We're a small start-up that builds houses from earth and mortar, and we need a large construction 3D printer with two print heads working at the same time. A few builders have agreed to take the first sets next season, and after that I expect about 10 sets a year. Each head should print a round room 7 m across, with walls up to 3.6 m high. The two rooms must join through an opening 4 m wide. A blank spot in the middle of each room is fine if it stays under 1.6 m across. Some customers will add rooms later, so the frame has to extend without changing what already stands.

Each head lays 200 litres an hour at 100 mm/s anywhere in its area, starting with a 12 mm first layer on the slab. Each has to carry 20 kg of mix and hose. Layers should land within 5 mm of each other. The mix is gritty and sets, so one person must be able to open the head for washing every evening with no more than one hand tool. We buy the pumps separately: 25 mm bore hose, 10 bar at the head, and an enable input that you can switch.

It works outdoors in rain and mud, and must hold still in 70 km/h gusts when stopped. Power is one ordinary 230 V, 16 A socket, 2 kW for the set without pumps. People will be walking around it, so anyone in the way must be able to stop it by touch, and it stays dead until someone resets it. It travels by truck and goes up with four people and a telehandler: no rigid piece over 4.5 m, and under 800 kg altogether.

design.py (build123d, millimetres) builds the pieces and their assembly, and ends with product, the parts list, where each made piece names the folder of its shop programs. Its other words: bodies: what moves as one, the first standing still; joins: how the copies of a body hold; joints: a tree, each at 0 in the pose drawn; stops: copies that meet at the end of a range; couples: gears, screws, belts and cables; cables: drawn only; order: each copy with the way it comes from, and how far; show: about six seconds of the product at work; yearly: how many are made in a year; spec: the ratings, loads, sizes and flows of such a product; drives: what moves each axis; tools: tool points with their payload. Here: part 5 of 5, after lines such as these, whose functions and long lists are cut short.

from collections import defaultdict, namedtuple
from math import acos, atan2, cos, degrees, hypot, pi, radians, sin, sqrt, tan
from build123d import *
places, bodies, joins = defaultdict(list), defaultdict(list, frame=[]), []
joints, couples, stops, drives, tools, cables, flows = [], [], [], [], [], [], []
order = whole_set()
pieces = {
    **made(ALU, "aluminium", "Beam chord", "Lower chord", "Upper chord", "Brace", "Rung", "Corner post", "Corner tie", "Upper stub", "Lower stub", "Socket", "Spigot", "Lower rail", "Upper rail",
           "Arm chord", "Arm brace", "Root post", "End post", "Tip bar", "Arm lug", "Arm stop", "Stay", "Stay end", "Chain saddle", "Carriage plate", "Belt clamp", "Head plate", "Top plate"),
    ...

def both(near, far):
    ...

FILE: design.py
product = {
    "name": "Two-arm polar construction printer",
    "yearly": 10,
    "pieces": pieces,
    "bodies": dict(bodies),
    # Screws and switches in tapped holes or plain nuts go in with a locking sealant. Anchors and guy lines belong to the site, and are left out
    "joins": joins,
    "joints": joints,
    "stops": stops,
    "couples": couples,
    "drives": drives,
    "tools": tools,
    # Site box, 230 V 16 A: plug -> breaker -> 24 V supply and the hubs' standing cores, and -> two contactors in series -> the lifts' 48 V supply and the hubs' switched cores.
    # Site box, 48 V 21 A: supply -> fuse block -> a travelling cable (2 x 2.5 mm2 and the bus) to each lift servo, whose built-in drive works its brake and reads its two limit switches.
    # Each hub, by a lead of 5 x 1.5 mm2: standing cores -> 24 V 2.5 A for the motion board; switched cores -> 48 V 21 A -> fuse block -> three drives (800 W together, 2.5 mm2)
    # and the chopper, which burns what the slew gives back -> one cable to each servo, with its encoder and brake. Root box, lid and truss each have an earth lug of their own.
    # The board runs its three drives and, through the control lead, its lift over RS-485. It reads the safety relay's signal output (input 1), the chopper's fault (2),
    # head in and out (3, 4), slew home (5) and the pressure sensor (6, 4 to 20 mA). The two units and the pumps agree on their paths by radio.
    # Both stop boxes and both rope switches lie in series on the two channels of the one safety relay. It drops both contactors, so that all eight drives go dead and the brakes shut,
    # and it opens each pump's enable lead. Nothing starts again until the reset button is pressed, with both contactors' mirror contacts closed.
    "cables": cables,
    "order": order,
    "show": [{"move": both((-3370, 0, -250, 0), (-3280, 0, -400, 0)), "seconds": 1.5},
             {"move": both((-3370, 75, -250, 1440), (-3280, 80, -400, 1440)), "seconds": 1.5, "steady": True},
             {"move": both((-2270, -60, -900, 2880), (-2180, -50, -700, 2880)), "seconds": 2, "steady": True},
             {"move": both((0, 0, 0, 3600), (0, 0, 0, 3600)), "seconds": 1.5}],
    "spec": {"grams": 600000, "volts": 230, "watts": 2000, "flows": flows},
}
